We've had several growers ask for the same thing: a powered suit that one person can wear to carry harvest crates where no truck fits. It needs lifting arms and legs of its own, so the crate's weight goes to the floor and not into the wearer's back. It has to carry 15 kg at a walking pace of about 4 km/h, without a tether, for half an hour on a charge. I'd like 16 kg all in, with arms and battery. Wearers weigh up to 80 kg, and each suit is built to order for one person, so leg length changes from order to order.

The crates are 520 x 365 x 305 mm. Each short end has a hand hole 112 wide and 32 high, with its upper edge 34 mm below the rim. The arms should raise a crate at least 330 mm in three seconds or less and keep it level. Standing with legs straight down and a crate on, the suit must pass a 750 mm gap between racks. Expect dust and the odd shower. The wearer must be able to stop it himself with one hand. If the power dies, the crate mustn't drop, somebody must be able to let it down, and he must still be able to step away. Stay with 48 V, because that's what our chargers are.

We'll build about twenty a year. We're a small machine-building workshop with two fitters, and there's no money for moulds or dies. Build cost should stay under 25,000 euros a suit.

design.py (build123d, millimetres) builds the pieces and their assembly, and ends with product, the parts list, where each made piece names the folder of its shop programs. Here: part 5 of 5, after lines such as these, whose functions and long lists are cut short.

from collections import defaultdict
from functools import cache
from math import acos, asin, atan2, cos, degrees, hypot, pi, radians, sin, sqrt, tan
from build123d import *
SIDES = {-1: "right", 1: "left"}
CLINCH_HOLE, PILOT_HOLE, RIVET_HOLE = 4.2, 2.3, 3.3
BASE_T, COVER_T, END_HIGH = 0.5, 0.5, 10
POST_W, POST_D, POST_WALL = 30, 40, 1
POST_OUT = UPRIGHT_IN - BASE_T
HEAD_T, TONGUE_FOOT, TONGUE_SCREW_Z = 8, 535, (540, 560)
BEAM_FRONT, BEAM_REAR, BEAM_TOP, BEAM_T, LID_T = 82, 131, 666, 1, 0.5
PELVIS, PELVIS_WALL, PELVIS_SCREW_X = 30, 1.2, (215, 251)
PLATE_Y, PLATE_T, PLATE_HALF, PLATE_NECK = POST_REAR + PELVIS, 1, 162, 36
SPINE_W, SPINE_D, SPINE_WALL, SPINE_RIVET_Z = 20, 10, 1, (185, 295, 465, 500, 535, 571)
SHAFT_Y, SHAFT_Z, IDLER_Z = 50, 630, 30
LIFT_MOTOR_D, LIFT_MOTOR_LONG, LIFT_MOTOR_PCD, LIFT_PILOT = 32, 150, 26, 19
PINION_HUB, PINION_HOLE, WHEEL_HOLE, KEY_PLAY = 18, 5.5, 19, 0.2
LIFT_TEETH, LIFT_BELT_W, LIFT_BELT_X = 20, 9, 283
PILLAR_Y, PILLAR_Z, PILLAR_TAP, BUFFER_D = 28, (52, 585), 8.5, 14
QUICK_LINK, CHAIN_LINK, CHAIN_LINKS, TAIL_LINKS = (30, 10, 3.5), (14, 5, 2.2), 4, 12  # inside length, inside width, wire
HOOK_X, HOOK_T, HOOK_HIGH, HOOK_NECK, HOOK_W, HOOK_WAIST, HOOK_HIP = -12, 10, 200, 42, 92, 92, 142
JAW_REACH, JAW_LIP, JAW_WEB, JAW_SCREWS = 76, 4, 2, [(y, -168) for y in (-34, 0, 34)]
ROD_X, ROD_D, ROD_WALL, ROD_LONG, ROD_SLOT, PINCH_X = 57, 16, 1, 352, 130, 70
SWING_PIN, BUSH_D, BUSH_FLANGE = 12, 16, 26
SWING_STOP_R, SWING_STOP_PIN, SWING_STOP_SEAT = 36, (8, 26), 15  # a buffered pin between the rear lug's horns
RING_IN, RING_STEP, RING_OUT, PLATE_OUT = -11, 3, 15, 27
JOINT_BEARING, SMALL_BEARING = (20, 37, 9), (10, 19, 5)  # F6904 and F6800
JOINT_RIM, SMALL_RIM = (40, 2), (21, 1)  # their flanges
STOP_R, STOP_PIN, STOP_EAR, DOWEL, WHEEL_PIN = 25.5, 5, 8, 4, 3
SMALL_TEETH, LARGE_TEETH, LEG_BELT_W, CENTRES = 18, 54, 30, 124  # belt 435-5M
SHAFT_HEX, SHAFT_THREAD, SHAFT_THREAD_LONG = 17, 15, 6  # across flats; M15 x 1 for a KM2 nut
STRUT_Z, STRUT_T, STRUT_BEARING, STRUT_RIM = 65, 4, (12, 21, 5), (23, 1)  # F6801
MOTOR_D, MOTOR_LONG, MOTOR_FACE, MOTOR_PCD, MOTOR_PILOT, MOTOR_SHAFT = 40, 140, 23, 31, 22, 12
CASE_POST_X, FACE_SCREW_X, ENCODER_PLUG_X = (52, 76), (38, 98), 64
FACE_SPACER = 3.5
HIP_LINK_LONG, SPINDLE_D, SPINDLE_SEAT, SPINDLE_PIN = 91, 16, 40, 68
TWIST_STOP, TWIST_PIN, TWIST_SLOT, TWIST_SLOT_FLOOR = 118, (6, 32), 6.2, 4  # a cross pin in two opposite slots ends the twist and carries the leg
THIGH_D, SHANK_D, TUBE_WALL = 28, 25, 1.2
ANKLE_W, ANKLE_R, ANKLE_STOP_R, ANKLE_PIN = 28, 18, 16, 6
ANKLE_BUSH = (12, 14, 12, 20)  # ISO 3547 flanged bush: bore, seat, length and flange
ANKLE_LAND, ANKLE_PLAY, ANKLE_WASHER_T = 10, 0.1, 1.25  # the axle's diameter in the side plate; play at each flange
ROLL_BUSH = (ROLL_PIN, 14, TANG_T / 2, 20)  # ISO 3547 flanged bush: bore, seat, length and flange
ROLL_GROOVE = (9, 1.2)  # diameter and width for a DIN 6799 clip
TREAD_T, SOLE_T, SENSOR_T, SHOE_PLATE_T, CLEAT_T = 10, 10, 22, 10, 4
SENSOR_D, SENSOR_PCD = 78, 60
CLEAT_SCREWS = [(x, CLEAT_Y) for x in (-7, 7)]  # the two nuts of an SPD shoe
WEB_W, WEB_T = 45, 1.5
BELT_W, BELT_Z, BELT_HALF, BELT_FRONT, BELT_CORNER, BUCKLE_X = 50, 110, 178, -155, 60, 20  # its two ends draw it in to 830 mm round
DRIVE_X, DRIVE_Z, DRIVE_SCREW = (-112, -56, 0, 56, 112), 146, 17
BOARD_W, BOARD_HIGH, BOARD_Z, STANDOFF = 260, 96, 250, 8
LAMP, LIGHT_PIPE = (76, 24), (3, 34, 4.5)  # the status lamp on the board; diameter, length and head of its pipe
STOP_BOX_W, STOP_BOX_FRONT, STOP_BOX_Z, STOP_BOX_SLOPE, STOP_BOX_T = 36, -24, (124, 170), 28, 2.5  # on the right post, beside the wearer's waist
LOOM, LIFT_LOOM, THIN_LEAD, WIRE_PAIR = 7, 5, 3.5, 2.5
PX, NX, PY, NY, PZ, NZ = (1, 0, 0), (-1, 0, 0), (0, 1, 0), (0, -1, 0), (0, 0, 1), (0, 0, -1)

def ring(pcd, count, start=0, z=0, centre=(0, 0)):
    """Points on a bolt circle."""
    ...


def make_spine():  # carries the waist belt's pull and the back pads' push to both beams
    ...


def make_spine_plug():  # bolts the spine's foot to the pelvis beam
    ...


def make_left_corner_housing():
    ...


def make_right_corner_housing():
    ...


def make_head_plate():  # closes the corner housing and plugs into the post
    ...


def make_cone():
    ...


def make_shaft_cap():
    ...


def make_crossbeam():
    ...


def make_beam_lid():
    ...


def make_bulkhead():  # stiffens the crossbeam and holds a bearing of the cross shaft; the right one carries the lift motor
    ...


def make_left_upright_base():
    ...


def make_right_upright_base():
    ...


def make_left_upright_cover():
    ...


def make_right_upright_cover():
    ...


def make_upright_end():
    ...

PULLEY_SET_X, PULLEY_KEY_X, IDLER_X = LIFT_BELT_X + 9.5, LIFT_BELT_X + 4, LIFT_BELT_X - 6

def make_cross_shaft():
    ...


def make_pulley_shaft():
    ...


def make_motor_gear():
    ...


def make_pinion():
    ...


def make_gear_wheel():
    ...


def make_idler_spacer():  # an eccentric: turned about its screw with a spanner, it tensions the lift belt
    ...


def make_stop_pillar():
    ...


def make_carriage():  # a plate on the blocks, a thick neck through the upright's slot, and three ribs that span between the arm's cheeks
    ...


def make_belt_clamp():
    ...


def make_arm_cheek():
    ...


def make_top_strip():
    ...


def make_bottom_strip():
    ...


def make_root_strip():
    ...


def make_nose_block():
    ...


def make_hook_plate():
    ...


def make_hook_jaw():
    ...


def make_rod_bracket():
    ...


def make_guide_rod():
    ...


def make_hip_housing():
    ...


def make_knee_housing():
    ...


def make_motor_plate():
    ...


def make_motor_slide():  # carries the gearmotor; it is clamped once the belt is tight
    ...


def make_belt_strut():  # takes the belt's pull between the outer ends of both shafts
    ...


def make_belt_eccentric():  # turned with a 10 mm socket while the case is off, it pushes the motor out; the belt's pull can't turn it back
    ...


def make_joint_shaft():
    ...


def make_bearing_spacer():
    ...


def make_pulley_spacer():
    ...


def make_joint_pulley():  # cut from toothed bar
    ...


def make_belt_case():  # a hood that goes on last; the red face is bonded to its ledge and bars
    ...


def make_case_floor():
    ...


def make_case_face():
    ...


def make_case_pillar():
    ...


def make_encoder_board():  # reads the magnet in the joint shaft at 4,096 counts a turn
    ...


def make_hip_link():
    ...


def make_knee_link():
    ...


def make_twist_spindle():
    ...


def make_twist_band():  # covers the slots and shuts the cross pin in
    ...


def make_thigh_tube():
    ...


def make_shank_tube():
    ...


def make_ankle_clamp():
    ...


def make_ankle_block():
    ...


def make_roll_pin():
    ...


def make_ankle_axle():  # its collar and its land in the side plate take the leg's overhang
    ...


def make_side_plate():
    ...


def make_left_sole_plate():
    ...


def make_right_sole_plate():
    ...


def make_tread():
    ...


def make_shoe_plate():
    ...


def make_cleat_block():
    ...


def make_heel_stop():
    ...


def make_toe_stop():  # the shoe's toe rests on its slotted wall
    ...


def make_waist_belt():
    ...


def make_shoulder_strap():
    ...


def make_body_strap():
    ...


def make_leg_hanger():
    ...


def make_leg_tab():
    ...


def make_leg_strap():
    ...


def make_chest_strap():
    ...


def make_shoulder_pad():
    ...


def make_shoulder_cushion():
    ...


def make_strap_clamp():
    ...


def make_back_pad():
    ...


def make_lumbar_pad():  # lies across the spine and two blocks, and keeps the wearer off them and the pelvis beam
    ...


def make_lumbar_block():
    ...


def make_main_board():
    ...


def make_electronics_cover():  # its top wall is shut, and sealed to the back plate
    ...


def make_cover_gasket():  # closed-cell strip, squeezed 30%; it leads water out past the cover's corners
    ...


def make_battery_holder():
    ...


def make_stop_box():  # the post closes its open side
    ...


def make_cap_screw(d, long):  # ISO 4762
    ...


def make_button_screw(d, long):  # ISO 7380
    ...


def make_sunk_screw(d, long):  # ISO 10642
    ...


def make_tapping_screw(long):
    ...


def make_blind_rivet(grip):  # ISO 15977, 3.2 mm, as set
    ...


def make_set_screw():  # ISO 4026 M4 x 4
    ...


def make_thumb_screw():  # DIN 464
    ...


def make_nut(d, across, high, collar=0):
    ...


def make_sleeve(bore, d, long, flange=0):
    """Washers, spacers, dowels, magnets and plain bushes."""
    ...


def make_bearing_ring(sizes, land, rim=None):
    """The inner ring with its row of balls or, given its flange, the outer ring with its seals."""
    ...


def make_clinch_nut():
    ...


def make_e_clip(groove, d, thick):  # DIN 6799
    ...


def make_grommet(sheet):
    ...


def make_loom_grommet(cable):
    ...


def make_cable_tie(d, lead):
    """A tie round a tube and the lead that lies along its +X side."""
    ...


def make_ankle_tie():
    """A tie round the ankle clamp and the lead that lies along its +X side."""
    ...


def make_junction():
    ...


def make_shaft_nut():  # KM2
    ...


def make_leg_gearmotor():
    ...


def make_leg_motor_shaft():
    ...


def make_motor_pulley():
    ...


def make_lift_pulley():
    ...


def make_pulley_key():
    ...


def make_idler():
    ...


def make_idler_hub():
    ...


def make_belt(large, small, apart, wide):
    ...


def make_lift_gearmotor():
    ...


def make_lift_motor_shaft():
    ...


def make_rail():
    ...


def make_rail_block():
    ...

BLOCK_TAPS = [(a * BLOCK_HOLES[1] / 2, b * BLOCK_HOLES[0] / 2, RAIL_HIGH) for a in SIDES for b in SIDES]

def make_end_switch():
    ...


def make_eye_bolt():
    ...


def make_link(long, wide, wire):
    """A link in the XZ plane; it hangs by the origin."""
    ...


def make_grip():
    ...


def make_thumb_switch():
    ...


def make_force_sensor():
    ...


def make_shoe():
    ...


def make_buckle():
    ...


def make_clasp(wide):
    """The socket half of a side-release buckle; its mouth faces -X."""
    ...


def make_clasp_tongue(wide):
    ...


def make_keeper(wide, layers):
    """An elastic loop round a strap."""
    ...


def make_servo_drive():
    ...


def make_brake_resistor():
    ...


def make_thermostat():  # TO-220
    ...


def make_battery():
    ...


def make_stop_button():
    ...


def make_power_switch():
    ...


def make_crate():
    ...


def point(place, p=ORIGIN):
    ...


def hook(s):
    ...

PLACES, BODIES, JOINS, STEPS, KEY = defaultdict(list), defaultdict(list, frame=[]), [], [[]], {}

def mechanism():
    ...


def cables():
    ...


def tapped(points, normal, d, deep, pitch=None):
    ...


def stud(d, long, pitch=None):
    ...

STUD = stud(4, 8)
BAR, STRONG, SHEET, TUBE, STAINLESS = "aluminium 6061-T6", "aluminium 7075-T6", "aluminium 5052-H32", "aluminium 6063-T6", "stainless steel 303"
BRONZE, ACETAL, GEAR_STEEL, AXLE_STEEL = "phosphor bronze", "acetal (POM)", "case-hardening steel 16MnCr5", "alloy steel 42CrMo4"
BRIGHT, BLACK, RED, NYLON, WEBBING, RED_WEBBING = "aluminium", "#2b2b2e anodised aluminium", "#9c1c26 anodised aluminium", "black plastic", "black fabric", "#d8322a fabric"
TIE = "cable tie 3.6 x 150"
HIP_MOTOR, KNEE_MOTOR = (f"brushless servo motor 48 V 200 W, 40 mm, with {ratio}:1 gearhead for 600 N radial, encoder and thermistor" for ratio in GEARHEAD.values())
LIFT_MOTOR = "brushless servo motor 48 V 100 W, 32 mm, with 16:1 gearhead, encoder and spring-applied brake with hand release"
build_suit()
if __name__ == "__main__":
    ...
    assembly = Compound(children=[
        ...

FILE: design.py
        *[place * make_left_corner_housing() for place in PLACES["Left corner housing"]],  # Left corner housing
        *[place * make_right_corner_housing() for place in PLACES["Right corner housing"]],  # Right corner housing
        *[place * make_head_plate() for place in PLACES["Head plate"]],  # Head plate
        *[place * make_cone() for place in PLACES["Cone"]],  # Cone
        *[place * make_shaft_cap() for place in PLACES["Shaft cap"]],  # Shaft cap
        *[place * make_crossbeam() for place in PLACES["Crossbeam"]],  # Crossbeam
        *[place * make_beam_lid() for place in PLACES["Beam lid"]],  # Beam lid
        *[place * make_bulkhead() for place in PLACES["Bulkhead"]],  # Bulkhead
        *[place * make_left_upright_base() for place in PLACES["Left upright base"]],  # Left upright base
        *[place * make_right_upright_base() for place in PLACES["Right upright base"]],  # Right upright base
        *[place * make_left_upright_cover() for place in PLACES["Left upright cover"]],  # Left upright cover
        *[place * make_right_upright_cover() for place in PLACES["Right upright cover"]],  # Right upright cover
        *[place * make_upright_end() for place in PLACES["Upright end"]],  # Upright end
        *[place * make_cross_shaft() for place in PLACES["Cross shaft"]],  # Cross shaft
        *[place * make_pulley_shaft() for place in PLACES["Pulley shaft"]],  # Pulley shaft
        *[place * make_motor_gear() for place in PLACES["Motor gear"]],  # Motor gear
        *[place * make_pinion() for place in PLACES["Pinion"]],  # Pinion
        *[place * make_gear_wheel() for place in PLACES["Gear wheel"]],  # Gear wheel
        *[place * make_idler_spacer() for place in PLACES["Idler spacer"]],  # Idler spacer
        *[place * make_stop_pillar() for place in PLACES["Stop pillar"]],  # Stop pillar
        *[place * make_carriage() for place in PLACES["Carriage"]],  # Carriage
        *[place * make_belt_clamp() for place in PLACES["Belt clamp"]],  # Belt clamp
        *[place * make_arm_cheek() for place in PLACES["Arm cheek"]],  # Arm cheek
        *[place * make_top_strip() for place in PLACES["Top strip"]],  # Top strip
        *[place * make_bottom_strip() for place in PLACES["Bottom strip"]],  # Bottom strip
        *[place * make_root_strip() for place in PLACES["Root strip"]],  # Root strip
        *[place * make_nose_block() for place in PLACES["Nose block"]],  # Nose block
        *[place * make_hook_plate() for place in PLACES["Hook plate"]],  # Hook plate
        *[place * make_hook_jaw() for place in PLACES["Hook jaw"]],  # Hook jaw
        *[place * make_rod_bracket() for place in PLACES["Rod bracket"]],  # Rod bracket
        *[place * make_guide_rod() for place in PLACES["Guide rod"]],  # Guide rod
        *[place * make_hip_housing() for place in PLACES["Hip housing"]],  # Hip housing
        *[place * make_knee_housing() for place in PLACES["Knee housing"]],  # Knee housing
        *[place * make_motor_plate() for place in PLACES["Motor plate"]],  # Motor plate
        *[place * make_motor_slide() for place in PLACES["Motor slide"]],  # Motor slide
        *[place * make_belt_strut() for place in PLACES["Belt strut"]],  # Belt strut
        *[place * make_belt_eccentric() for place in PLACES["Belt eccentric"]],  # Belt eccentric
        *[place * make_joint_shaft() for place in PLACES["Joint shaft"]],  # Joint shaft
        *[place * make_bearing_spacer() for place in PLACES["Bearing spacer"]],  # Bearing spacer
        *[place * make_pulley_spacer() for place in PLACES["Pulley spacer"]],  # Pulley spacer
        *[place * make_joint_pulley() for place in PLACES["Joint pulley"]],  # Joint pulley
        *[place * make_belt_case() for place in PLACES["Belt case"]],  # Belt case
        *[place * make_case_floor() for place in PLACES["Case floor"]],  # Case floor
        *[place * make_case_face() for place in PLACES["Case face"]],  # Case face
        *[place * make_case_pillar() for place in PLACES["Case pillar"]],  # Case pillar
        *[place * make_encoder_board() for place in PLACES["Encoder board"]],  # Encoder board
        *[place * make_hip_link() for place in PLACES["Hip link"]],  # Hip link
        *[place * make_knee_link() for place in PLACES["Knee link"]],  # Knee link
        *[place * make_twist_spindle() for place in PLACES["Twist spindle"]],  # Twist spindle
        *[place * make_thigh_tube() for place in PLACES["Thigh tube"]],  # Thigh tube
        *[place * make_twist_band() for place in PLACES["Twist band"]],  # Twist band
        *[place * make_shank_tube() for place in PLACES["Shank tube"]],  # Shank tube
        *[place * make_ankle_clamp() for place in PLACES["Ankle clamp"]],  # Ankle clamp
        *[place * make_ankle_block() for place in PLACES["Ankle block"]],  # Ankle block
        *[place * make_roll_pin() for place in PLACES["Roll pin"]],  # Roll pin
        *[place * make_ankle_axle() for place in PLACES["Ankle axle"]],  # Ankle axle
        *[place * make_side_plate() for place in PLACES["Side plate"]],  # Side plate

        *[place * make_left_sole_plate() for place in PLACES["Left sole plate"]],  # Left sole plate
        *[place * make_right_sole_plate() for place in PLACES["Right sole plate"]],  # Right sole plate
        *[place * make_tread() for place in PLACES["Tread"]],  # Tread
        *[place * make_shoe_plate() for place in PLACES["Shoe plate"]],  # Shoe plate
        *[place * make_cleat_block() for place in PLACES["Cleat block"]],  # Cleat block
        *[place * make_heel_stop() for place in PLACES["Heel stop"]],  # Heel stop
        *[place * make_toe_stop() for place in PLACES["Toe stop"]],  # Toe stop
        *[place * make_waist_belt() for place in PLACES["Waist belt"]],  # Waist belt
        *[place * make_shoulder_strap() for place in PLACES["Shoulder strap"]],  # Shoulder strap
        *[place * make_body_strap() for place in PLACES["Body strap"]],  # Body strap
        *[place * make_leg_hanger() for place in PLACES["Leg hanger"]],  # Leg hanger
        *[place * make_leg_tab() for place in PLACES["Leg tab"]],  # Leg tab
        *[place * make_leg_strap() for place in PLACES["Leg strap"]],  # Leg strap
        *[place * make_chest_strap() for place in PLACES["Chest strap"]],  # Chest strap
        *[place * make_shoulder_pad() for place in PLACES["Shoulder pad"]],  # Shoulder pad
        *[place * make_strap_clamp() for place in PLACES["Strap clamp"]],  # Strap clamp
        *[place * make_back_pad() for place in PLACES["Back pad"]],  # Back pad
        *[place * make_shoulder_cushion() for place in PLACES["Shoulder cushion"]],  # Shoulder cushion
        *[place * make_lumbar_pad() for place in PLACES["Lumbar pad"]],  # Lumbar pad
        *[place * make_lumbar_block() for place in PLACES["Lumbar block"]],  # Lumbar block
        *[place * make_main_board() for place in PLACES["Main board"]],  # Main board
        *[place * make_electronics_cover() for place in PLACES["Electronics cover"]],  # Electronics cover
        *[place * make_cover_gasket() for place in PLACES["Cover gasket"]],  # Cover gasket
        *[place * make_battery_holder() for place in PLACES["Battery holder"]],  # Battery holder
        *[place * make_stop_box() for place in PLACES["Stop box"]],  # Stop box
        *[place * make_spine() for place in PLACES["Spine"]],  # Spine
        *[place * make_spine_plug() for place in PLACES["Spine plug"]],  # Spine plug
        *[place * make_leg_gearmotor() for place in PLACES["Hip gearmotor"]],  # Hip gearmotor
        *[place * make_leg_motor_shaft() for place in PLACES["Hip motor shaft"]],  # Hip motor shaft
        *[place * make_leg_gearmotor() for place in PLACES["Knee gearmotor"]],  # Knee gearmotor
        *[place * make_leg_motor_shaft() for place in PLACES["Knee motor shaft"]],  # Knee motor shaft
        *[place * make_motor_pulley() for place in PLACES["Motor pulley"]],  # Motor pulley
        *[place * make_belt(LARGE_TEETH, SMALL_TEETH, CENTRES, LEG_BELT_W) for place in PLACES["Leg belt"]],  # Leg belt
        *[place * make_bearing_ring(JOINT_BEARING, 25.4, JOINT_RIM) for place in PLACES["Joint bearing outer ring"]],  # Joint bearing outer ring
        *[place * make_bearing_ring(JOINT_BEARING, 25.4) for place in PLACES["Joint bearing inner ring"]],  # Joint bearing inner ring
        *[place * make_bearing_ring(STRUT_BEARING, 14.8, STRUT_RIM) for place in PLACES["Strut bearing outer ring"]],  # Strut bearing outer ring
        *[place * make_bearing_ring(STRUT_BEARING, 14.8) for place in PLACES["Strut bearing inner ring"]],  # Strut bearing inner ring
        *[place * make_shaft_nut() for place in PLACES["Shaft nut"]],  # Shaft nut
        *[place * make_sleeve(0, 6, 3) for place in PLACES["Encoder magnet"]],  # Encoder magnet
        *[place * make_sleeve(3.2, 7, FACE_SPACER) for place in PLACES["Face spacer"]],  # Face spacer
        *[place * make_sleeve(0, STOP_PIN, 20) for place in PLACES["Stop pin"]],  # Stop pin
        *[place * make_sleeve(0, *TWIST_PIN) for place in PLACES["Twist stop pin"]],  # Twist stop pin
        *[place * make_sleeve(0, *SWING_STOP_PIN) for place in PLACES["Swing stop pin"]],  # Swing stop pin
        *[place * make_sleeve(0, 4, THIGH_D) for place in PLACES["Spindle pin"]],  # Spindle pin
        *[place * make_sleeve(0, ANKLE_PIN, 24) for place in PLACES["Ankle stop pin"]],  # Ankle stop pin
        *[place * make_sleeve(0, 3, 24) for place in PLACES["Wheel pin"]],  # Wheel pin
        *[place * make_sleeve(0, WHEEL_PIN, PINION_HUB) for place in PLACES["Pinion pin"]],  # Pinion pin
        *[place * make_sleeve(SWING_PIN + 0.1, 20, 1) for place in PLACES["Thrust washer"]],  # Thrust washer
        *[place * make_e_clip(9, 18.5, 1.1) for place in PLACES["Swing clip"]],  # Swing clip
        *[place * make_e_clip(ROLL_GROOVE[0], 18.5, 1.1) for place in PLACES["Roll clip"]],  # Roll clip
        *[place * make_sleeve(SPINDLE_D, SPINDLE_D + 2.06, 15) for place in PLACES["Twist bush"]],  # Twist bush
        *[place * make_sleeve(SPINDLE_D, SPINDLE_D + 2.06, 17, 24) for place in PLACES["Twist flange bush"]],  # Twist flange bush
        *[place * make_sleeve(ROLL_BUSH[0], ROLL_BUSH[1] + 0.04, *ROLL_BUSH[2:]) for place in PLACES["Roll bush"]],  # Roll bush
        *[place * make_sleeve(ANKLE_BUSH[0], ANKLE_BUSH[1] + 0.04, *ANKLE_BUSH[2:]) for place in PLACES["Ankle bush"]],  # Ankle bush
        *[place * make_force_sensor() for place in PLACES["Force sensor"]],  # Force sensor
        *[place * make_shoe() for place in PLACES["Shoe"]],  # Shoe
        *[place * make_lift_gearmotor() for place in PLACES["Lift gearmotor"]],  # Lift gearmotor
        *[place * make_lift_motor_shaft() for place in PLACES["Lift motor shaft"]],  # Lift motor shaft
        *[place * make_bearing_ring(SMALL_BEARING, 12.9, SMALL_RIM) for place in PLACES["Small bearing outer ring"]],  # Small bearing outer ring
        *[place * make_bearing_ring(SMALL_BEARING, 12.9) for place in PLACES["Small bearing inner ring"]],  # Small bearing inner ring
        *[place * make_lift_pulley() for place in PLACES["Lift pulley"]],  # Lift pulley
        *[place * make_pulley_key() for place in PLACES["Pulley key"]],  # Pulley key
        *[place * make_idler() for place in PLACES["Idler"]],  # Idler
        *[place * make_idler_hub() for place in PLACES["Idler hub"]],  # Idler hub
        *[place * make_belt(LIFT_TEETH, LIFT_TEETH, SHAFT_Z - IDLER_Z, LIFT_BELT_W) for place in PLACES["Lift belt"]],  # Lift belt
        *[place * make_rail() for place in PLACES["Rail"]],  # Rail
        *[place * make_rail_block() for place in PLACES["Rail block"]],  # Rail block
        *[place * make_sleeve(7.75, BUFFER_D, 10) for place in PLACES["Buffer"]],  # Buffer
        *[place * make_end_switch() for place in PLACES["End switch"]],  # End switch
        *[place * make_grommet(BEAM_T) for place in PLACES["Beam grommet"]],  # Beam grommet
        *[place * make_grommet(BASE_T) for place in PLACES["Upright grommet"]],  # Upright grommet
        *[place * make_cable_tie(THIGH_D, LOOM) for place in PLACES["Thigh tie"]],  # Thigh tie
        *[place * make_cable_tie(SHANK_D, THIN_LEAD) for place in PLACES["Shank tie"]],  # Shank tie
        *[place * make_cable_tie(MOTOR_D, THIN_LEAD) for place in PLACES["Motor tie"]],  # Motor tie
        *[place * make_ankle_tie() for place in PLACES["Ankle tie"]],  # Ankle tie
        *[place * make_cable_tie(SHANK_D, 12) for place in PLACES["Junction tie"]],  # Junction tie
        *[place * make_junction() for place in PLACES["Sensor junction"]],  # Sensor junction
        *[place * make_loom_grommet(LOOM) for place in PLACES["Loom grommet"]],  # Loom grommet
        *[place * make_loom_grommet(LIFT_LOOM) for place in PLACES["Side grommet"]],  # Side grommet
        *[place * make_sleeve(0, *LIGHT_PIPE) for place in PLACES["Light pipe"]],  # Light pipe
        *[place * make_loom_grommet(THIN_LEAD) for place in PLACES["Lead grommet"]],  # Lead grommet
        *[place * make_cable_tie(ROD_D, THIN_LEAD) for place in PLACES["Rod tie"]],  # Rod tie
        *[place * make_eye_bolt() for place in PLACES["Eye bolt"]],  # Eye bolt
        *[place * make_link(*QUICK_LINK) for place in PLACES["Quick link"]],  # Quick link
        *[place * make_link(*CHAIN_LINK) for place in PLACES["Chain link"]],  # Chain link
        *[place * make_grip() for place in PLACES["Grip"]],  # Grip
        *[place * make_thumb_switch() for place in PLACES["Thumb switch"]],  # Thumb switch
        *[place * make_servo_drive() for place in PLACES["Servo drive"]],  # Servo drive
        *[place * make_battery() for place in PLACES["Battery"]],  # Battery
        *[place * make_brake_resistor() for place in PLACES["Brake resistor"]],  # Brake resistor
        *[place * make_thermostat() for place in PLACES["Thermostat"]],  # Thermostat
        *[place * make_stop_button() for place in PLACES["Stop button"]],  # Stop button
        *[place * make_nut(16, 19, 3) for place in PLACES["Stop button nut"]],  # Stop button nut
        *[place * make_power_switch() for place in PLACES["Power switch"]],  # Power switch
        *[place * make_thumb_screw() for place in PLACES["Thumb screw"]],  # Thumb screw
        *[place * make_clasp(BELT_W) for place in PLACES["Belt buckle"]],  # Belt buckle
        *[place * make_clasp_tongue(BELT_W) for place in PLACES["Belt tongue"]],  # Belt tongue
        *[place * make_clasp(WEB_W) for place in PLACES["Chest buckle"]],  # Chest buckle
        *[place * make_clasp_tongue(WEB_W) for place in PLACES["Chest tongue"]],  # Chest tongue
        *[place * make_buckle() for place in PLACES["Strap buckle"]],  # Strap buckle
        *[place * make_buckle() for place in PLACES["Leg buckle"]],  # Leg buckle
        *[place * make_keeper(WEB_W, 2) for place in PLACES["Strap keeper"]],  # Strap keeper
        *[place * make_keeper(BELT_W, 1) for place in PLACES["Belt keeper"]],  # Belt keeper
        *[place * make_crate() for place in PLACES["Crate"]],  # Crate
        *[place * make_clinch_nut() for place in PLACES["Clinch nut"]],  # Clinch nut
        *[place * make_sleeve(3, CLINCH_HOLE, STANDOFF) for place in PLACES["Board standoff"]],  # Board standoff
        *[place * make_set_screw() for place in PLACES["Set screw"]],  # Set screw
        *[place * make_tapping_screw(9.5) for place in PLACES["Tapping screw"]],  # Tapping screw
        *[place * make_blind_rivet(PLATE_T + PELVIS_WALL) for place in PLACES["Plate rivet"]],  # Plate rivet
        *[place * make_blind_rivet(PLATE_T + WEB_T + SPINE_WALL) for place in PLACES["Spine rivet"]],  # Spine rivet
        *[place * make_blind_rivet(STOP_BOX_T + POST_WALL) for place in PLACES["Box rivet"]],  # Box rivet
        *[place * make_sleeve(4.3, ANKLE_BUSH[3], ANKLE_WASHER_T) for place in PLACES["Wide washer M4"]],  # Wide washer M4
        *[place * make_nut(4, 7, 3.2) for place in PLACES["Nut M4"]],  # Nut M4
        *[place * make_nut(8, 13, 6.8, 2.4) for place in PLACES["Lock nut M8"]],  # Lock nut M8
        *[place * make_sleeve(8.4, 16, 1.6) for place in PLACES["Washer M8"]],  # Washer M8
        *[place * make_sleeve(5.3, 15, 1.2) for place in PLACES["Wide washer M5"]],  # Wide washer M5
        *[place * make_sleeve(3.1, 6.2, 0.8) for place in PLACES["Spring washer M3"]],  # Spring washer M3
        *[place * make_sleeve(3.2, 8, WEB_T) for place in PLACES["Spine washer"]],  # Spine washer
        *[place * make_button_screw(3, 5) for place in PLACES["Button screw M3x5"]],  # Button screw M3x5
        *[place * make_button_screw(3, 6) for place in PLACES["Button screw M3x6"]],  # Button screw M3x6
        *[place * make_button_screw(3, 8) for place in PLACES["Button screw M3x8"]],  # Button screw M3x8
        *[place * make_button_screw(3, 10) for place in PLACES["Button screw M3x10"]],  # Button screw M3x10
        *[place * make_button_screw(3, 14) for place in PLACES["Button screw M3x14"]],  # Button screw M3x14
        *[place * make_button_screw(4, 8) for place in PLACES["Button screw M4x8"]],  # Button screw M4x8
        *[place * make_button_screw(4, 10) for place in PLACES["Button screw M4x10"]],  # Button screw M4x10
        *[place * make_button_screw(5, 10) for place in PLACES["Button screw M5x10"]],  # Button screw M5x10
        *[place * make_button_screw(5, 12) for place in PLACES["Button screw M5x12"]],  # Button screw M5x12
        *[place * make_button_screw(5, 16) for place in PLACES["Button screw M5x16"]],  # Button screw M5x16
        *[place * make_button_screw(5, 35) for place in PLACES["Button screw M5x35"]],  # Button screw M5x35
        *[place * make_cap_screw(3, 10) for place in PLACES["Cap screw M3x10"]],  # Cap screw M3x10
        *[place * make_cap_screw(3, 12) for place in PLACES["Cap screw M3x12"]],  # Cap screw M3x12
        *[place * make_cap_screw(4, 10) for place in PLACES["Cap screw M4x10"]],  # Cap screw M4x10
        *[place * make_cap_screw(4, 12) for place in PLACES["Cap screw M4x12"]],  # Cap screw M4x12
        *[place * make_cap_screw(4, 16) for place in PLACES["Cap screw M4x16"]],  # Cap screw M4x16
        *[place * make_cap_screw(4, 30) for place in PLACES["Cap screw M4x30"]],  # Cap screw M4x30
        *[place * make_cap_screw(5, 25) for place in PLACES["Cap screw M5x25"]],  # Cap screw M5x25
        *[place * make_sunk_screw(4, 20) for place in PLACES["Countersunk screw M4x20"]],  # Countersunk screw M4x20
        *[place * make_sunk_screw(5, 16) for place in PLACES["Countersunk screw M5x16"]],  # Countersunk screw M5x16
    ])
    pieces = {
        "Post": {"folder": "post", "material": TUBE, "finish": BRIGHT},
        "Nut strip": {"folder": "nut_strip", "material": STRONG, "finish": BRIGHT},
        "Left hip bracket": {"folder": "left_hip_bracket", "material": STRONG, "finish": BRIGHT, "threads": tapped([((POST_OUT - POST_WALL), PILLAR_Y, PILLAR_Z[0])], PX, 4, 7)},
        "Right hip bracket": {"folder": "right_hip_bracket", "material": STRONG, "finish": BRIGHT, "threads": tapped([(-(POST_OUT - POST_WALL), PILLAR_Y, PILLAR_Z[0])], NX, 4, 7)},
        "Front lug": {"folder": "front_lug", "material": STRONG, "finish": BLACK},
        "Rear lug": {"folder": "rear_lug", "material": STRONG, "finish": BLACK},
        "Swing bush": {"folder": "swing_bush", "material": BRONZE, "finish": "bronze"},
        "Swing pin": {"folder": "swing_pin", "material": STAINLESS, "finish": "blackened steel"},
        "Pelvis beam": {"folder": "pelvis_beam", "material": TUBE, "finish": BRIGHT},
        "Back plate": {"folder": "back_plate", "material": SHEET, "finish": BLACK},
        "Left corner housing": {"folder": "left_corner_housing", "material": BAR, "finish": RED},
        "Right corner housing": {"folder": "right_corner_housing", "material": BAR, "finish": RED},
        "Head plate": {"folder": "head_plate", "material": BAR, "finish": BRIGHT, "threads": tapped([(PILLAR_Y, PILLAR_Z[1], HEAD_T / 2 + POST_WALL)], PZ, 4, HEAD_T + 2 * POST_WALL)},
        "Cone": {"folder": "cone", "material": "PA12", "finish": "#9c1c26 paint"},
        "Shaft cap": {"folder": "shaft_cap", "material": BAR, "finish": RED},
        "Crossbeam": {"folder": "crossbeam", "material": SHEET, "finish": RED},
        "Beam lid": {"folder": "beam_lid", "material": SHEET, "finish": RED},
        "Bulkhead": {"folder": "bulkhead", "material": BAR, "finish": BRIGHT},
        "Left upright base": {"folder": "left_upright_base", "material": SHEET, "finish": BLACK},
        "Right upright base": {"folder": "right_upright_base", "material": SHEET, "finish": BLACK},
        "Left upright cover": {"folder": "left_upright_cover", "material": SHEET, "finish": BLACK},
        "Right upright cover": {"folder": "right_upright_cover", "material": SHEET, "finish": BLACK},
        "Upright end": {"folder": "upright_end", "material": "PA12", "finish": NYLON},
        "Cross shaft": {"folder": "cross_shaft", "material": STRONG, "finish": BRIGHT},
        "Pulley shaft": {"folder": "pulley_shaft", "material": STRONG, "finish": BRIGHT},
        "Motor gear": {"folder": "motor_gear", "material": GEAR_STEEL, "finish": "blackened steel"},
        "Pinion": {"folder": "pinion", "material": STRONG, "finish": BRIGHT},
        "Gear wheel": {"folder": "gear_wheel", "material": ACETAL, "finish": "white plastic"},
        "Idler spacer": {"folder": "idler_spacer", "material": BAR, "finish": BRIGHT},
        "Stop pillar": {"folder": "stop_pillar", "material": STRONG, "finish": BRIGHT, "threads": STUD},
        "Carriage": {"folder": "carriage", "material": STRONG, "finish": BLACK},
        "Belt clamp": {"folder": "belt_clamp", "material": "PA12", "finish": NYLON},
        "Arm cheek": {"folder": "arm_cheek", "material": STRONG, "finish": BLACK},
        "Top strip": {"folder": "top_strip", "material": BAR, "finish": BLACK},
        "Bottom strip": {"folder": "bottom_strip", "material": BAR, "finish": BLACK},
        "Root strip": {"folder": "root_strip", "material": BAR, "finish": BLACK},
        "Nose block": {"folder": "nose_block", "material": BAR, "finish": BLACK},
        "Hook plate": {"folder": "hook_plate", "material": BAR, "finish": BLACK},
        "Hook jaw": {"folder": "hook_jaw", "material": STRONG, "finish": BLACK},
        "Rod bracket": {"folder": "rod_bracket", "material": BAR, "finish": BLACK},
        "Guide rod": {"folder": "guide_rod", "material": BAR, "finish": BRIGHT},
        "Hip housing": {"folder": "hip_housing", "material": STRONG, "finish": BRIGHT},
        "Knee housing": {"folder": "knee_housing", "material": STRONG, "finish": BRIGHT},
        "Motor plate": {"folder": "motor_plate", "material": STRONG, "finish": BRIGHT, "threads": tapped([(x, 0, PLATE_OUT) for x in CASE_POST_X], PZ, 4, 12)},
        "Motor slide": {"folder": "motor_slide", "material": STRONG, "finish": BRIGHT},
        "Belt strut": {"folder": "belt_strut", "material": STRONG, "finish": BRIGHT},
        "Belt eccentric": {"folder": "belt_eccentric", "material": STRONG, "finish": BRIGHT},
        "Joint shaft": {"folder": "joint_shaft", "material": STRONG, "finish": BRIGHT},
        "Bearing spacer": {"folder": "bearing_spacer", "material": STRONG, "finish": BRIGHT},
        "Pulley spacer": {"folder": "pulley_spacer", "material": STRONG, "finish": BRIGHT},
        "Joint pulley": {"folder": "joint_pulley", "material": BAR, "finish": BRIGHT},
        "Belt case": {"folder": "belt_case", "material": "PA12", "finish": NYLON},
        "Case floor": {"folder": "case_floor", "material": "PA12", "finish": NYLON},
        "Case face": {"folder": "case_face", "material": SHEET, "finish": RED},
        "Case pillar": {"folder": "case_pillar", "material": STRONG, "finish": BRIGHT, "threads": STUD},
        "Encoder board": {"folder": "encoder_board", "material": "FR4", "finish": "green plastic"},
        "Hip link": {"folder": "hip_link", "material": STRONG, "finish": BRIGHT},
        "Knee link": {"folder": "knee_link", "material": STRONG, "finish": BRIGHT},
        "Twist spindle": {"folder": "twist_spindle", "material": STRONG, "finish": BRIGHT},
        "Thigh tube": {"folder": "thigh_tube", "material": STRONG, "finish": BRIGHT},
        "Twist band": {"folder": "twist_band", "material": BAR, "finish": BRIGHT},
        "Shank tube": {"folder": "shank_tube", "material": BAR, "finish": BRIGHT},
        "Ankle clamp": {"folder": "ankle_clamp", "material": STRONG, "finish": BRIGHT},
        "Ankle block": {"folder": "ankle_block", "material": STRONG, "finish": BRIGHT},
        "Roll pin": {"folder": "roll_pin", "material": STAINLESS, "finish": "stainless steel"},
        "Ankle axle": {"folder": "ankle_axle", "material": AXLE_STEEL, "finish": "zinc steel"},
        "Side plate": {"folder": "side_plate", "material": STRONG, "finish": BRIGHT},
        "Left sole plate": {"folder": "left_sole_plate", "material": STRONG, "finish": BRIGHT},
        "Right sole plate": {"folder": "right_sole_plate", "material": STRONG, "finish": BRIGHT},
        "Tread": {"folder": "tread", "material": "rubber", "finish": "black rubber"},
        "Shoe plate": {"folder": "shoe_plate", "material": STRONG, "finish": BRIGHT},
        "Cleat block": {"folder": "cleat_block", "material": ACETAL, "finish": NYLON},
        "Heel stop": {"folder": "heel_stop", "material": BAR, "finish": BRIGHT},
        "Toe stop": {"folder": "toe_stop", "material": BAR, "finish": BRIGHT},
        "Waist belt": {"folder": "waist_belt", "material": "fabric", "finish": WEBBING},
        "Shoulder strap": {"folder": "shoulder_strap", "material": "fabric", "finish": RED_WEBBING},
        "Body strap": {"folder": "body_strap", "material": "fabric", "finish": WEBBING},
        "Leg hanger": {"folder": "leg_hanger", "material": "fabric", "finish": WEBBING},
        "Leg tab": {"folder": "leg_tab", "material": "fabric", "finish": RED_WEBBING},
        "Leg strap": {"folder": "leg_strap", "material": "fabric", "finish": WEBBING},
        "Chest strap": {"folder": "chest_strap", "material": "fabric", "finish": WEBBING},
        "Shoulder pad": {"folder": "shoulder_pad", "material": "felt", "finish": WEBBING},
        "Strap clamp": {"folder": "strap_clamp", "material": SHEET, "finish": BLACK},
        "Back pad": {"folder": "back_pad", "material": "foam", "finish": WEBBING},
        "Shoulder cushion": {"folder": "shoulder_cushion", "material": "foam", "finish": WEBBING},
        "Lumbar pad": {"folder": "lumbar_pad", "material": "foam", "finish": WEBBING},
        "Lumbar block": {"folder": "lumbar_block", "material": "foam", "finish": WEBBING},
        "Main board": {"folder": "main_board", "material": "FR4", "finish": "green plastic"},
        "Electronics cover": {"folder": "electronics_cover", "material": "PA12", "finish": NYLON},
        "Cover gasket": {"folder": "cover_gasket", "material": "foam", "finish": "black rubber"},
        "Battery holder": {"folder": "battery_holder", "material": "PA12", "finish": NYLON},
        "Stop box": {"folder": "stop_box", "material": "PA12", "finish": NYLON},
        "Spine": {"folder": "spine", "material": TUBE, "finish": BLACK},
        "Spine plug": {"folder": "spine_plug", "material": BAR, "finish": BRIGHT},
        "Hip gearmotor": {"bought": HIP_MOTOR, "finish": "#2e3033 paint", "material": "steel", "grams": 620, "threads": tapped(ring(MOTOR_PCD, 4, 45), PZ, 4, 8)},
        "Hip motor shaft": {"bought": HIP_MOTOR, "finish": "steel", "material": "steel", "grams": 57},
        "Knee gearmotor": {"bought": KNEE_MOTOR, "finish": "#2e3033 paint", "material": "steel", "grams": 620, "threads": tapped(ring(MOTOR_PCD, 4, 45), PZ, 4, 8)},
        "Knee motor shaft": {"bought": KNEE_MOTOR, "finish": "steel", "material": "steel", "grams": 57},
        "Motor pulley": {"bought": "timing pulley HTD 5M, 18 teeth, for a 30 mm belt, bore 12 with keyway", "finish": "aluminium", "material": "aluminium"},
        "Leg belt": {"bought": "high-torque toothed belt 435-5M-30, carbon cord", "finish": "black rubber", "material": "rubber", "grams": 47},
        "Joint bearing outer ring": {"bought": "flanged ball bearing F6904-2RS, 20 x 37 x 9", "finish": "steel", "material": "steel", "grams": 29},
        "Joint bearing inner ring": {"bought": "flanged ball bearing F6904-2RS, 20 x 37 x 9", "finish": "steel", "material": "steel", "grams": 11},
        "Strut bearing outer ring": {"bought": "flanged ball bearing F6801-2RS, 12 x 21 x 5", "finish": "steel", "material": "steel", "grams": 4.5},
        "Strut bearing inner ring": {"bought": "flanged ball bearing F6801-2RS, 12 x 21 x 5", "finish": "steel", "material": "steel", "grams": 2.5},
        "Shaft nut": {"bought": "slotted lock nut KM2, M15 x 1", "finish": "steel", "material": "steel", "threads": tapped([(0, 0, 5)], PZ, SHAFT_THREAD, 5, 1)},
        "Encoder magnet": {"bought": "diametrically magnetised disc magnet 6 x 3", "finish": "steel", "material": "steel"},
        "Face spacer": {"bought": "nylon spacer 3.2 x 7 x 3.5", "finish": "white plastic", "material": "PA6"},
        "Stop pin": {"bought": "hardened dowel pin ISO 8734, 5 x 20", "finish": "steel", "material": "bearing steel 100Cr6"},
        "Twist stop pin": {"bought": "hardened dowel pin ISO 8734, 6 x 32", "finish": "steel", "material": "bearing steel 100Cr6"},
        "Swing stop pin": {"bought": "hardened dowel pin ISO 8734, 8 x 26", "finish": "steel", "material": "bearing steel 100Cr6"},
        "Spindle pin": {"bought": "ISO2338 4x28"},
        "Ankle stop pin": {"bought": "hardened dowel pin ISO 8734, 6 x 24", "finish": "steel", "material": "bearing steel 100Cr6"},
        "Wheel pin": {"bought": "ISO2338 3x24"},
        "Pinion pin": {"bought": "ISO2338 3x18"},
        "Thrust washer": {"bought": "polymer thrust washer 12 x 20 x 1", "finish": "grey plastic", "material": "acetal (POM)"},
        "Swing clip": {"bought": "DIN6799 9"},
        "Roll clip": {"bought": "DIN6799 9"},
        "Twist bush": {"bought": "polymer plain bush 16 x 18 x 15", "finish": "grey plastic", "material": "acetal (POM)"},
        "Twist flange bush": {"bought": "polymer flanged bush 16 x 18 x 17", "finish": "grey plastic", "material": "acetal (POM)"},
        "Roll bush": {"bought": "flanged plain bush ISO 3547, bronze with a PTFE lining, 12 x 14 x 9", "finish": "bronze", "material": BRONZE},
        "Ankle bush": {"bought": "flanged plain bush ISO 3547, bronze with a PTFE lining, 12 x 14 x 12", "finish": "bronze", "material": BRONZE},
        "Force sensor": {"bought": "six-axis force sensor 2,500 N 200 N m with inertial sensor, amplifier and CAN, 5 V 0.5 W", "finish": "aluminium", "material": "aluminium", "grams": 190, "threads": tapped(ring(SENSOR_PCD, 4, 45), NZ, 5, 8) + tapped(ring(SENSOR_PCD, 4, 45, SENSOR_T), PZ, 5, 8)},
        "Shoe": {"bought": "SPD cleat shoe with three straps, size 27", "finish": "#241c1e fabric", "material": "leather", "grams": 280, "threads": tapped([(x, y, -4) for x, y in CLEAT_SCREWS], NZ, 5, 6.5)},
        "Lift gearmotor": {"bought": LIFT_MOTOR, "finish": "black paint", "material": "steel", "grams": 548, "threads": tapped(ring(LIFT_MOTOR_PCD, 4, 45), PZ, 3, 6)},
        "Lift motor shaft": {"bought": LIFT_MOTOR, "finish": "steel", "material": "steel", "grams": 18},
        "Small bearing outer ring": {"bought": "flanged ball bearing F6800-2RS, 10 x 19 x 5", "finish": "steel", "material": "steel", "grams": 4},
        "Small bearing inner ring": {"bought": "flanged ball bearing F6800-2RS, 10 x 19 x 5", "finish": "steel", "material": "steel", "grams": 2},
        "Lift pulley": {"bought": "timing pulley HTD 5M, 20 teeth, for a 9 mm belt, bore 10 with keyway", "finish": "aluminium", "material": "aluminium", "threads": tapped([(0, 10, PULLEY_SET_X - LIFT_BELT_X)], PY, 4, 5)},
        "Pulley key": {"bought": "parallel key DIN 6885 A, 3 x 3 x 16", "finish": "steel", "material": "steel C45"},
        "Idler": {"bought": "idler pulley HTD 5M, 20 teeth, on its own bearings, bore 10", "finish": "aluminium", "material": "aluminium"},
        "Idler hub": {"bought": "idler pulley HTD 5M, 20 teeth, on its own bearings, bore 10", "finish": "steel", "material": "steel"},
        "Lift belt": {"bought": "toothed belt HTD 1300-5M-9", "finish": "black rubber", "material": "rubber", "grams": 42},
        "Rail": {"bought": "linear guide MGN12, rail 520 with two C blocks", "finish": "steel", "material": "steel", "grams": 325},
        "Rail block": {"bought": "linear guide MGN12, rail 520 with two C blocks", "finish": "steel", "material": "steel", "grams": 34, "threads": tapped(BLOCK_TAPS, PZ, 3, 3.5)},
        "Buffer": {"bought": "urethane buffer sleeve 8 x 14 x 10", "finish": "black rubber", "material": "rubber"},
        "End switch": {"bought": "inductive proximity sensor, 3 mm on all metals, 5 V 10 mA", "finish": "black plastic", "material": "PBT-GF30", "grams": 8, "threads": tapped([(s * 6, 0, 0) for s in SIDES], NZ, 3, 7)},
        "Beam grommet": {"bought": "rubber grommet for a 12 mm hole in 1 mm sheet", "finish": "black rubber", "material": "rubber"},
        "Upright grommet": {"bought": "rubber grommet for a 12 mm hole in 0.5 mm sheet", "finish": "black rubber", "material": "rubber"},
        "Thigh tie": {"bought": TIE, "finish": "black plastic", "material": "PA6", "flexible": True},
        "Shank tie": {"bought": TIE, "finish": "black plastic", "material": "PA6", "flexible": True},
        "Motor tie": {"bought": "cable tie 3.6 x 200", "finish": "black plastic", "material": "PA6", "flexible": True},
        "Ankle tie": {"bought": TIE, "finish": "black plastic", "material": "PA6", "flexible": True},
        "Junction tie": {"bought": TIE, "finish": "black plastic", "material": "PA6", "flexible": True},
        "Sensor junction": {"bought": "keyed Y connector M8, 30 V 1.5 A", "finish": "black plastic", "material": "PA6", "grams": 6},
        "Loom grommet": {"bought": "split strain-relief grommet for 7 mm cable", "finish": "black rubber", "material": "rubber"},
        "Side grommet": {"bought": "split strain-relief grommet for 5 mm cable", "finish": "black rubber", "material": "rubber"},
        "Light pipe": {"bought": "panel light pipe 3 x 34", "finish": "clear", "material": "polycarbonate"},
        "Lead grommet": {"bought": "split strain-relief grommet for 3.5 mm cable", "finish": "black rubber", "material": "rubber"},
        "Rod tie": {"bought": TIE, "finish": "black plastic", "material": "PA6", "flexible": True},
        "Eye bolt": {"bought": "stainless eye bolt M6", "finish": "stainless steel", "material": "stainless steel 304", "threads": stud(6, 11)},
        "Quick link": {"bought": "stainless chain quick link 3.5 mm", "finish": "stainless steel", "material": "stainless steel 304"},
        "Chain link": {"bought": "stainless welded chain 2.2 mm, 45 kg working load", "finish": "stainless steel", "material": "stainless steel 304"},
        "Grip": {"bought": "foam rubber hand grip for 16 mm tube", "finish": "black rubber", "material": "rubber", "grams": 35},
        "Thumb switch": {"bought": "thumb switch in a rubber bar-end plug, 24 V 50 mA", "finish": "#e4e4e0 rubber", "material": "rubber", "grams": 8},
        "Servo drive": {"bought": "brushless servo drive 48 V, 5 A, 15 A peak, with CAN, brake output and safe torque off", "finish": "blue plastic", "material": "aluminium", "grams": 35, "threads": tapped([(s * DRIVE_SCREW, 0, 0) for s in SIDES], NZ, 3, 7)},
        "Battery": {"bought": "lithium-ion battery pack 48 V 3 Ah of high-drain cells, 30 A, with protection board and thermistor", "finish": "black plastic", "material": "ABS", "grams": 720},
        "Brake resistor": {"bought": "aluminium-housed wirewound resistor 2.2 ohm 50 W", "finish": "aluminium", "material": "aluminium", "grams": 30},
        "Thermostat": {"bought": "bimetal thermal cut-out in TO-220, opens at 70 C, 48 V 0.5 A", "finish": "black plastic", "material": "PPS-GF40", "grams": 2},
        "Stop button": {"bought": "latching emergency stop switch, 16 mm, two break contacts, 60 V 1 A", "finish": "red plastic", "material": "PA6", "grams": 20, "threads": stud(16, 20, 1)},
        "Stop button nut": {"bought": "panel nut M16 x 1", "finish": "black plastic", "material": "PA6", "threads": tapped([(0, 0, 3)], PZ, 16, 3, 1)},
        "Power switch": {"bought": "snap-in rocker switch 19 x 13, 60 V 2 A", "finish": "black plastic", "material": "PA6", "grams": 4},
        "Thumb screw": {"bought": "knurled thumb screw DIN 464, M3 x 8", "finish": "blackened steel", "material": "steel", "threads": stud(3, 8)},
        "Belt buckle": {"bought": "side-release buckle for 50 mm webbing, adjusting at both ends", "finish": "chrome", "material": "aluminium"},
        "Belt tongue": {"bought": "side-release buckle for 50 mm webbing, adjusting at both ends", "finish": "chrome", "material": "aluminium"},
        "Chest buckle": {"bought": "side-release buckle for 45 mm webbing, adjusting at both ends", "finish": "black plastic", "material": "acetal (POM)"},
        "Chest tongue": {"bought": "side-release buckle for 45 mm webbing, adjusting at both ends", "finish": "black plastic", "material": "acetal (POM)"},
        "Strap buckle": {"bought": "adjusting buckle for 45 mm webbing", "finish": "black plastic", "material": "acetal (POM)"},
        "Leg buckle": {"bought": "metal adjusting buckle for 45 mm webbing", "finish": "chrome", "material": "aluminium"},
        "Strap keeper": {"bought": "elastic keeper for 45 mm webbing", "finish": WEBBING, "material": "fabric"},
        "Belt keeper": {"bought": "elastic keeper for 50 mm webbing", "finish": RED_WEBBING, "material": "fabric"},
        "Crate": {"bought": "harvest crate 520 x 365 x 305", "finish": "#f7a030 plastic", "material": "PP", "grams": 1700, "prop": True},
        "Clinch nut": {"bought": "CLINCH M3"},
        "Board standoff": {"bought": "STANDOFF M3x8"},
        "Set screw": {"bought": "ISO4026 M4x4"},
        "Tapping screw": {"bought": "TAPPING 2.9x9.5", "finish": "blackened steel"},
        "Plate rivet": {"bought": "blind rivet ISO 15977, 3.2 x 6", "finish": "aluminium", "material": "aluminium", "set": True},
        "Spine rivet": {"bought": "blind rivet ISO 15977, 3.2 x 8", "finish": "aluminium", "material": "aluminium", "set": True},
        "Box rivet": {"bought": "blind rivet ISO 15977, 3.2 x 8", "finish": "aluminium", "material": "aluminium", "set": True},
        "Wide washer M4": {"bought": "mudguard washer 4.3 x 20 x 1.25", "finish": "steel", "material": "steel"},
        "Nut M4": {"bought": "ISO4032 M4"},
        "Lock nut M8": {"bought": "ISO7040 M8"},
        "Washer M8": {"bought": "ISO7089 M8"},
        "Wide washer M5": {"bought": "wide washer ISO 7093, 5.3 x 15 x 1.2", "finish": "steel", "material": "steel"},
        "Spring washer M3": {"bought": "lock washer DIN 127, 3.1 x 6.2 x 0.8", "finish": "blackened steel", "material": "steel"},
        "Spine washer": {"bought": "aluminium spacer washer 3.2 x 8 x 1.5", "finish": "aluminium", "material": "aluminium"},
        "Button screw M3x5": {"bought": "ISO7380 M3x5", "finish": "blackened steel"},
        "Button screw M3x6": {"bought": "ISO7380 M3x6", "finish": "blackened steel"},
        "Button screw M3x8": {"bought": "ISO7380 M3x8", "finish": "blackened steel"},
        "Button screw M3x10": {"bought": "ISO7380 M3x10", "finish": "blackened steel"},
        "Button screw M3x14": {"bought": "ISO7380 M3x14", "finish": "blackened steel"},
        "Button screw M4x8": {"bought": "ISO7380 M4x8"},
        "Button screw M4x10": {"bought": "ISO7380 M4x10"},
        "Button screw M5x10": {"bought": "ISO7380 M5x10"},
        "Button screw M5x12": {"bought": "ISO7380 M5x12"},
        "Button screw M5x16": {"bought": "ISO7380 M5x16"},
        "Button screw M5x35": {"bought": "ISO7380 M5x35"},
        "Cap screw M3x10": {"bought": "ISO4762 M3x10", "finish": "blackened steel"},
        "Cap screw M3x12": {"bought": "ISO4762 M3x12", "finish": "blackened steel"},
        "Cap screw M4x10": {"bought": "ISO4762 M4x10"},
        "Cap screw M4x12": {"bought": "ISO4762 M4x12"},
        "Cap screw M4x16": {"bought": "ISO4762 M4x16"},
        "Cap screw M4x30": {"bought": "ISO4762 M4x30"},
        "Cap screw M5x25": {"bought": "ISO4762 M5x25"},
        "Countersunk screw M4x20": {"bought": "ISO10642 M4x20"},
        "Countersunk screw M5x16": {"bought": "ISO10642 M5x16"},
    }
    product = {
        "name": "Full-body power assist exoskeleton",
        "yearly": 20,
        "pieces": pieces,
        "bodies": BODIES,
        "joins": JOINS,
        **mechanism(),
        "cables": cables(),
        "order": STEPS[0],
        "tools": [{"on": f"Hook jaw-{k + 1}", "at": point(hook(s), (40, 0, JAW_LIP - HOOK_HIGH)), "payload_kg": 7.5} for k, s in enumerate(SIDES)],
        "carries": [{"on": ["Hook jaw-1", "Hook jaw-2"], "newtons": 150}, {"on": ["Cleat block-1", "Cleat block-2"], "newtons": 800}],
        "balances": True,  # it walks, and its wearer keeps the balance; unworn it hangs in a stand
        "show": [{"move": {"right lift": -305}, "seconds": 2.2}, {"move": {"right lift": 50}, "seconds": 2.5},
                 *[{"move": {f"{side} {joint}": angle for joint, angle in zip(("hip pitch", "knee", "ankle pitch", "hip swing", "thigh twist"), pose)}, "seconds": 0.5}
                   for side in SIDES.values() for pose in ((-20, 50, 24, -4, -14), (18, 28, 10, 5, 10), (0, 0, 0, 0, 0))]],
        "spec": {"grams": 15000 + 960, "volts": 48},
    }
